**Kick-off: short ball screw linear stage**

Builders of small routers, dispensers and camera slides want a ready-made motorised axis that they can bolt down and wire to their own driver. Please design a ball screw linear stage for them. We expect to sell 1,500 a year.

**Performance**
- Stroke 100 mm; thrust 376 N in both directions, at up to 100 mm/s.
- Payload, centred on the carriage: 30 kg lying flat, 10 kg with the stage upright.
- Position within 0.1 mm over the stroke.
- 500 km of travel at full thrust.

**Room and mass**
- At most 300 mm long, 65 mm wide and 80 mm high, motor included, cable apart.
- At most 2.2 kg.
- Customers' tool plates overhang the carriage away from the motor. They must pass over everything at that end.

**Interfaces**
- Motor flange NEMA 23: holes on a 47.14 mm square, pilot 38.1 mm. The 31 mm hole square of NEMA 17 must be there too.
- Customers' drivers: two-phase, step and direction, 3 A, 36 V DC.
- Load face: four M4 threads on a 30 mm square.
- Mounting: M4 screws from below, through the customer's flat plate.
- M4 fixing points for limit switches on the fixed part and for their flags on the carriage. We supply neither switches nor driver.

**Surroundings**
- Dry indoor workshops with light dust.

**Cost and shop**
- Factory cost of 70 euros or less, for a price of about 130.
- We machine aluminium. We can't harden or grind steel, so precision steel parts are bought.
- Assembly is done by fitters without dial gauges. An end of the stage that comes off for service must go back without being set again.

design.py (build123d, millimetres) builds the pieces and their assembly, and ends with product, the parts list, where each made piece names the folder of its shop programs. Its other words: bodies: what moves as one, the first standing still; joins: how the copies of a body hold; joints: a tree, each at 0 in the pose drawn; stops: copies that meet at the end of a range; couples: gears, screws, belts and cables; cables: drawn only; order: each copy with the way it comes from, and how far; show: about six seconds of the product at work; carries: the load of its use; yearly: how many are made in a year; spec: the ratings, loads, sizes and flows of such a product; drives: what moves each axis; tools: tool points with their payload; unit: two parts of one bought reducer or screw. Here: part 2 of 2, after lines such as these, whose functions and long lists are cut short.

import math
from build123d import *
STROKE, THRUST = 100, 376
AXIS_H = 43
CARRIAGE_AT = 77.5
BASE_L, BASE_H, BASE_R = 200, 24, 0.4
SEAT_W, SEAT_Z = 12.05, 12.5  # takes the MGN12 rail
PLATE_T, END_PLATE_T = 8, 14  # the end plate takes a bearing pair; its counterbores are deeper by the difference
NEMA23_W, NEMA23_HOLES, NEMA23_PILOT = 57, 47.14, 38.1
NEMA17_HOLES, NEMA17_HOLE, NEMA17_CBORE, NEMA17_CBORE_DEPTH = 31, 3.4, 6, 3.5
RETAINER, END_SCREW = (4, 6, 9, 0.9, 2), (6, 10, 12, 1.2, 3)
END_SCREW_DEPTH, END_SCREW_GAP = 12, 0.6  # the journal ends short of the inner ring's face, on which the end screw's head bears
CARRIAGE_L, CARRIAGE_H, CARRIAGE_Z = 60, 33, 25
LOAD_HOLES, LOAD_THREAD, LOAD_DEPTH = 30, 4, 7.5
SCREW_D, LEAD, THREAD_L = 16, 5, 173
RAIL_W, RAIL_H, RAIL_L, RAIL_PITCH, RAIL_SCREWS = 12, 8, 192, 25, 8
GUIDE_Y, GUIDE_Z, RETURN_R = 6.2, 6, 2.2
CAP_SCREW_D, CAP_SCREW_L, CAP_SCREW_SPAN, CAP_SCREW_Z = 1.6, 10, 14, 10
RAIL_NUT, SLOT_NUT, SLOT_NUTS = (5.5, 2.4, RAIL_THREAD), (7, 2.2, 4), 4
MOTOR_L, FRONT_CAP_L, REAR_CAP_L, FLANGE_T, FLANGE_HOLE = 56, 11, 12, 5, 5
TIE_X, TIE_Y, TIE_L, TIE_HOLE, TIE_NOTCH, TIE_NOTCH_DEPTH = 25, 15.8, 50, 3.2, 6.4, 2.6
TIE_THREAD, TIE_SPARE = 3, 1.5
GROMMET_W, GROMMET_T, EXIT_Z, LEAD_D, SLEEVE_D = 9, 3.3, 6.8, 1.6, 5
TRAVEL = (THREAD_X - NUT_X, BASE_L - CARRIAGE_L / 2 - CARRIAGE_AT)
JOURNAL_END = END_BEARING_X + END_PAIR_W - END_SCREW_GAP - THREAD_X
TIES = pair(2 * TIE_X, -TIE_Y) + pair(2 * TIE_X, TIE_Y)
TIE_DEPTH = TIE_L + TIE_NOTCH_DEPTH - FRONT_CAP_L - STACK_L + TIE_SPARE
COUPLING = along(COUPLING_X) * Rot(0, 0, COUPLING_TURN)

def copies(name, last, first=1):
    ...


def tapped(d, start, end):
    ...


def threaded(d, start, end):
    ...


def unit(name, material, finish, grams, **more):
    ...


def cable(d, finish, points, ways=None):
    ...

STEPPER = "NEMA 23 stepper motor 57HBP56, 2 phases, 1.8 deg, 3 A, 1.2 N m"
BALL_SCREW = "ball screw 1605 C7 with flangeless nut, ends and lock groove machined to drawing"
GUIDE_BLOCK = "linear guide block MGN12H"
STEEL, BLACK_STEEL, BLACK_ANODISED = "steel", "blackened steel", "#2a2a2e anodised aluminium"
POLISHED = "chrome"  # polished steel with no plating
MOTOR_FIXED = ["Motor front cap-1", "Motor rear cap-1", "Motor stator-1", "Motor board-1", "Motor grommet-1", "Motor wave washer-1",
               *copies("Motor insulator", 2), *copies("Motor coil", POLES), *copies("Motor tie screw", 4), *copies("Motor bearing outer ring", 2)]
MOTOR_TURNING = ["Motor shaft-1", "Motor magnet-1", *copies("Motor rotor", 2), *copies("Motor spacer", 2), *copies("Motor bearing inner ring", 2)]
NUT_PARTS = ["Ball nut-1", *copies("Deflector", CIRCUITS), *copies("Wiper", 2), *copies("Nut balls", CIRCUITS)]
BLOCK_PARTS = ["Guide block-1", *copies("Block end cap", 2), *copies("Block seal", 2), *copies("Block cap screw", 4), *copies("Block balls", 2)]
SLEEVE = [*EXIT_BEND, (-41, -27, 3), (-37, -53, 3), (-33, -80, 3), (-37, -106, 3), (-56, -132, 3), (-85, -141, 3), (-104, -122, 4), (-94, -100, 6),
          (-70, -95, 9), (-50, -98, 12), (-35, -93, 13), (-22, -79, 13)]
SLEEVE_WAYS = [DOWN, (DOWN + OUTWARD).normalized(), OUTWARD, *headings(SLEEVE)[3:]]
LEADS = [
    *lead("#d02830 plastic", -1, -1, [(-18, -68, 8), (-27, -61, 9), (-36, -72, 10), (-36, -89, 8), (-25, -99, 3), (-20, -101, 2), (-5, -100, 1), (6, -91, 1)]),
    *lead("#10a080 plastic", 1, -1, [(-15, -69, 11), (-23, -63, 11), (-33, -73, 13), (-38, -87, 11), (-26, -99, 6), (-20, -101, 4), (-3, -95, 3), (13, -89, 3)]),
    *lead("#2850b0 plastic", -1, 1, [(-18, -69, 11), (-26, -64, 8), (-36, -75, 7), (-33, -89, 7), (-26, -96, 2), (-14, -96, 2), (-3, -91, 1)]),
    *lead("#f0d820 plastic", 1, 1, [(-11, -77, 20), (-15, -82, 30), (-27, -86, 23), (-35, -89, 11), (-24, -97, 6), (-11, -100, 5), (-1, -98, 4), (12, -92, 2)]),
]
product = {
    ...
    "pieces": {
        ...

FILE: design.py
        "Block seal": unit(GUIDE_BLOCK, "rubber NBR", "black rubber", 0.3),
        "Block cap screw": unit(GUIDE_BLOCK, STEEL, STEEL, 0.2, threads=[threaded(CAP_SCREW_D, 0, -CAP_SCREW_L)]),
        "Block balls": unit(GUIDE_BLOCK, "bearing steel 100Cr6", POLISHED, 1.7),
        "Ball screw": unit(BALL_SCREW, "hardened steel", POLISHED, 240, threads=[tapped(END_SCREW[0], (0, 0, JOURNAL_END), (0, 0, JOURNAL_END - END_SCREW_DEPTH))]),
        "Ball nut": unit(BALL_SCREW, "hardened steel", STEEL, 105),
        "Deflector": unit(BALL_SCREW, "PA6-GF30", "#b03828 plastic", 0.5),
        "Nut balls": unit(BALL_SCREW, "bearing steel 100Cr6", POLISHED, 2.2),
        "Wiper": unit(BALL_SCREW, "TPU", "white plastic", 0.7),
        "Motor front cap": unit(STEPPER, "aluminium A380", "aluminium", 50),
        "Motor rear cap": unit(STEPPER, "aluminium A380", "aluminium", 48, threads=[tapped(TIE_THREAD, (x, y, 0), (x, y, TIE_DEPTH)) for x, y in TIES]),
        "Motor stator": unit(STEPPER, "electrical steel M400-50A", "#26262a paint", 305),
        "Motor insulator": unit(STEPPER, "PA6-GF30", "white plastic", 2),
        "Motor coil": unit(STEPPER, "copper", "copper", 6),
        "Motor board": unit(STEPPER, "FR4", "green plastic", 1),
        "Motor grommet": unit(STEPPER, "rubber NBR", "black rubber", 0.2),
        "Motor tie screw": unit(STEPPER, STEEL, "zinc steel", 3, threads=[threaded(TIE_THREAD, 0, -TIE_L)]),
        "Motor bearing outer ring": unit(STEPPER, "bearing steel 100Cr6", STEEL, 8.5),
        "Motor bearing inner ring": unit(STEPPER, "bearing steel 100Cr6", STEEL, 3.5),
        "Motor wave washer": unit(STEPPER, "spring steel", BLACK_STEEL, 0.3),
        "Motor shaft": unit(STEPPER, "stainless steel 303", STEEL, 29),
        "Motor rotor": unit(STEPPER, "electrical steel M400-50A", STEEL, 88),
        "Motor magnet": unit(STEPPER, "neodymium magnet", "nickel", 14),
        "Motor spacer": unit(STEPPER, "PA6", "white plastic", 0.2),
    },
    "bodies": {
        "frame": ["Base-1"],
        "screw": ["Ball screw-1", "Coupling-1", *copies("Clamp screw", 2), *copies("End bearing inner ring", 2), "End screw-1", *MOTOR_TURNING],
        "carriage": ["Carriage-1", *copies("Block screw", 4), *copies("Lock screw", 2), *NUT_PARTS, *BLOCK_PARTS],
    },
    "joins": [
        ["Coupling-1", "Ball screw-1", "clamp"],
        ["Coupling-1", "Motor shaft-1", "clamp"],
        *[[inner, "Ball screw-1", "press"] for inner in copies("End bearing inner ring", 2)],
        *[[pin, "Base-1", "press"] for pin in copies("Dowel", 4)],
        *[[nut, "Base-1", "rests"] for nut in copies("Slot nut", SLOT_NUTS + 4)],  # the buyer's nuts slide in their slots between the plates
    ],
    "joints": [
        {"name": "travel", "type": "slide", "on": "frame", "moves": "carriage", "at": [CARRIAGE_AT, 0, SEAT_Z + GUIDE_Z], "axis": [1, 0, 0], "range": list(TRAVEL)},
        {"name": "screw", "type": "hinge", "on": "frame", "moves": "screw", "at": [0, 0, AXIS_H], "axis": [1, 0, 0]},
    ],
    "stops": [  # the controller keeps the rated stroke clear of both
        {"joint": "travel", "at": TRAVEL[0], "between": ["Ball nut-1", "Coupling-1"]},
        {"joint": "travel", "at": TRAVEL[1], "between": ["Carriage-1", "End plate-1"]},
    ],
    "couples": [{"follows": "screw", "drive": "travel", "ratio": -360 / LEAD, "between": ["Ball screw-1", "Ball nut-1"], "unit": True}],
    # Through the 5 mm lead at 90 % efficiency the rated thrust takes 0.33 N m. The motor pulls out at about 0.9 N m when slow, which is the
    # peak, and on 36 V at about 0.55 N m at 1200 rpm, which is 100 mm/s. The end bearing pair (C 2.4 kN, C0 1.06 kN each) takes the thrust both ways:
    # away from the motor through the collar into the seat's shoulder, toward it through the end screw into the four retaining screws.
    # The rotor floats, so that the coupling carries only torque and the wave washer's preload. Without current an upright load runs down.
    "drives": [{"joint": "travel", "by": ["Motor stator-1", "Motor rotor-1"], "rated": THRUST, "peak": 1000, "speed": 100, "brake": False}],
    "tools": [{"on": "Carriage-1", "at": [CARRIAGE_AT, 0, CARRIAGE_Z + CARRIAGE_H], "payload_kg": 30}],  # lying flat; upright it lifts 10 kg
    "carries": [{"on": ["Carriage-1"], "newtons": 300}],
    # Supply: one rail of 36 V DC, 4 A, fused, from the buyer's power supply to a two-phase chopper driver set to 3 A; both stand in the
    # buyer's cabinet, whose stop button cuts that rail. The stage has no brake, encoder, sensor, fan or guard.
    # Motor phase A: driver A+ and A- by the red and green leads. Phase B: B+ and B- by the yellow and blue leads.
    # Each lead is 0.5 mm2 for 3 A, is soldered to the motor's connection board and ends stripped for the driver's screw terminals.
    "cables": [cable(SLEEVE_D, "black rubber", SLEEVE, SLEEVE_WAYS), *LEADS],
    # Cap screws are class 12.9. All screws take medium thread locker and these torques in N m: rail 0.5, retaining 0.3, block 1, lock 1.5,
    # end 1.5, clamp 1.6, motor 2.5, plate 5. The rail's nuts are started on their screws, slide in with the rail and are then drawn tight.
    # The clamp screws are tightened heads up, while a feeler of the rotor's float lies under the motor's flange; the feeler comes out before
    # the motor screws are tightened. The order lists each screw once
    "order": [
        {"put": ["Base-1"]},
        {"put": copies("Dowel", 2), "from": [-1, 0, 0], "travel": 15},
        {"put": copies("Dowel", 4, 3), "from": [1, 0, 0], "travel": 15},
        *[{"put": [nut], "from": [-1, 0, 0], "travel": 35} for nut in reversed(copies("Slot nut", SLOT_NUTS))],
        {"put": copies("Slot nut", SLOT_NUTS + 2, SLOT_NUTS + 1), "from": [-1, 0, 0], "travel": 35},
        {"put": copies("Slot nut", SLOT_NUTS + 4, SLOT_NUTS + 3), "from": [1, 0, 0], "travel": 35},
        {"group": "rail", "steps": [
            {"put": ["Rail-1"]},
            {"put": copies("Rail screw", RAIL_SCREWS), "from": [0, 0, 1], "travel": 25},
            {"put": copies("Rail nut", RAIL_SCREWS), "from": [0, 0, -1], "travel": 10},
        ]},
        {"put": ["@rail"], "from": [1, 0, 0], "travel": BASE_L},
        {"put": BLOCK_PARTS, "from": [1, 0, 0], "travel": 160},
        {"put": ["Carriage-1"], "from": [0, 0, 1], "travel": 10},
        {"put": copies("Block screw", 4), "from": [0, 0, 1], "travel": 40},
        {"put": ["Ball screw-1", *NUT_PARTS], "from": [-1, 0, 0], "travel": 220},
        {"put": ["Lock screw-1"], "from": [0, -1, 0], "travel": 12},
        {"put": ["Lock screw-2"], "from": [0, 1, 0], "travel": 12},
        {"group": "end", "steps": [
            {"put": ["End plate-1"]},
            *[{"put": [f"End bearing outer ring-{k}", f"End bearing inner ring-{k}"], "from": [-1, 0, 0], "travel": 18} for k in (2, 1)],
            {"put": copies("Retaining screw", 4), "from": [-1, 0, 0], "travel": 12},
        ]},
        {"put": ["@end"], "from": [1, 0, 0], "travel": 20},  # the press bears on the inner ring through the plate's opening, and backs the screw's drive end
        {"put": copies("Plate screw", 4, 3), "from": [1, 0, 0], "travel": 32},
        {"put": ["End screw-1"], "from": [1, 0, 0], "travel": 15},
        {"group": "coupling", "steps": [
            {"put": ["Coupling-1"]},
            {"put": copies("Clamp screw", 2), "from": list(COUPLING.y_axis.direction * -1), "travel": 20},
        ]},
        {"put": ["@coupling"], "from": [-1, 0, 0], "travel": 30},
        {"put": ["Motor plate-1"], "from": [-1, 0, 0], "travel": 15},
        {"put": copies("Plate screw", 2), "from": [-1, 0, 0], "travel": 25},
        {"put": MOTOR_FIXED + MOTOR_TURNING, "from": [-1, 0, 0], "travel": 30},
        {"put": copies("Motor screw", 4), "from": [-1, 0, 0], "travel": 70},
    ],
    "show": [
        {"move": {"travel": 85}, "seconds": 1.6},
        {"move": {"travel": -15}, "seconds": 1.8},
        {"move": {"travel": 35}, "seconds": 1.2},
        {"move": {"travel": 0}, "seconds": 1.2},
    ],
    "spec": {
        "grams": 1900,
        "size": [BASE_L + PLATE_T + END_PLATE_T + MOTOR_L, NEMA23_W, AXIS_H + NEMA23_W / 2],
        "volts": 36,
        "work": [{"drive": "screw", "by": "motor", "out": "travel", "travel": STROKE, "newtons": THRUST, "rated": 900}],
        "mates": [["Motor plate-1", "NEMA 23"], ["Motor plate-1", f"holes {NEMA17_HOLES}"], ["Carriage-1", f"holes {LOAD_HOLES}"]],
        "loads": [{"on": "Carriage-1", "newtons": THRUST, "way": [way, 0, 0]} for way in (1, -1)],
    },
}
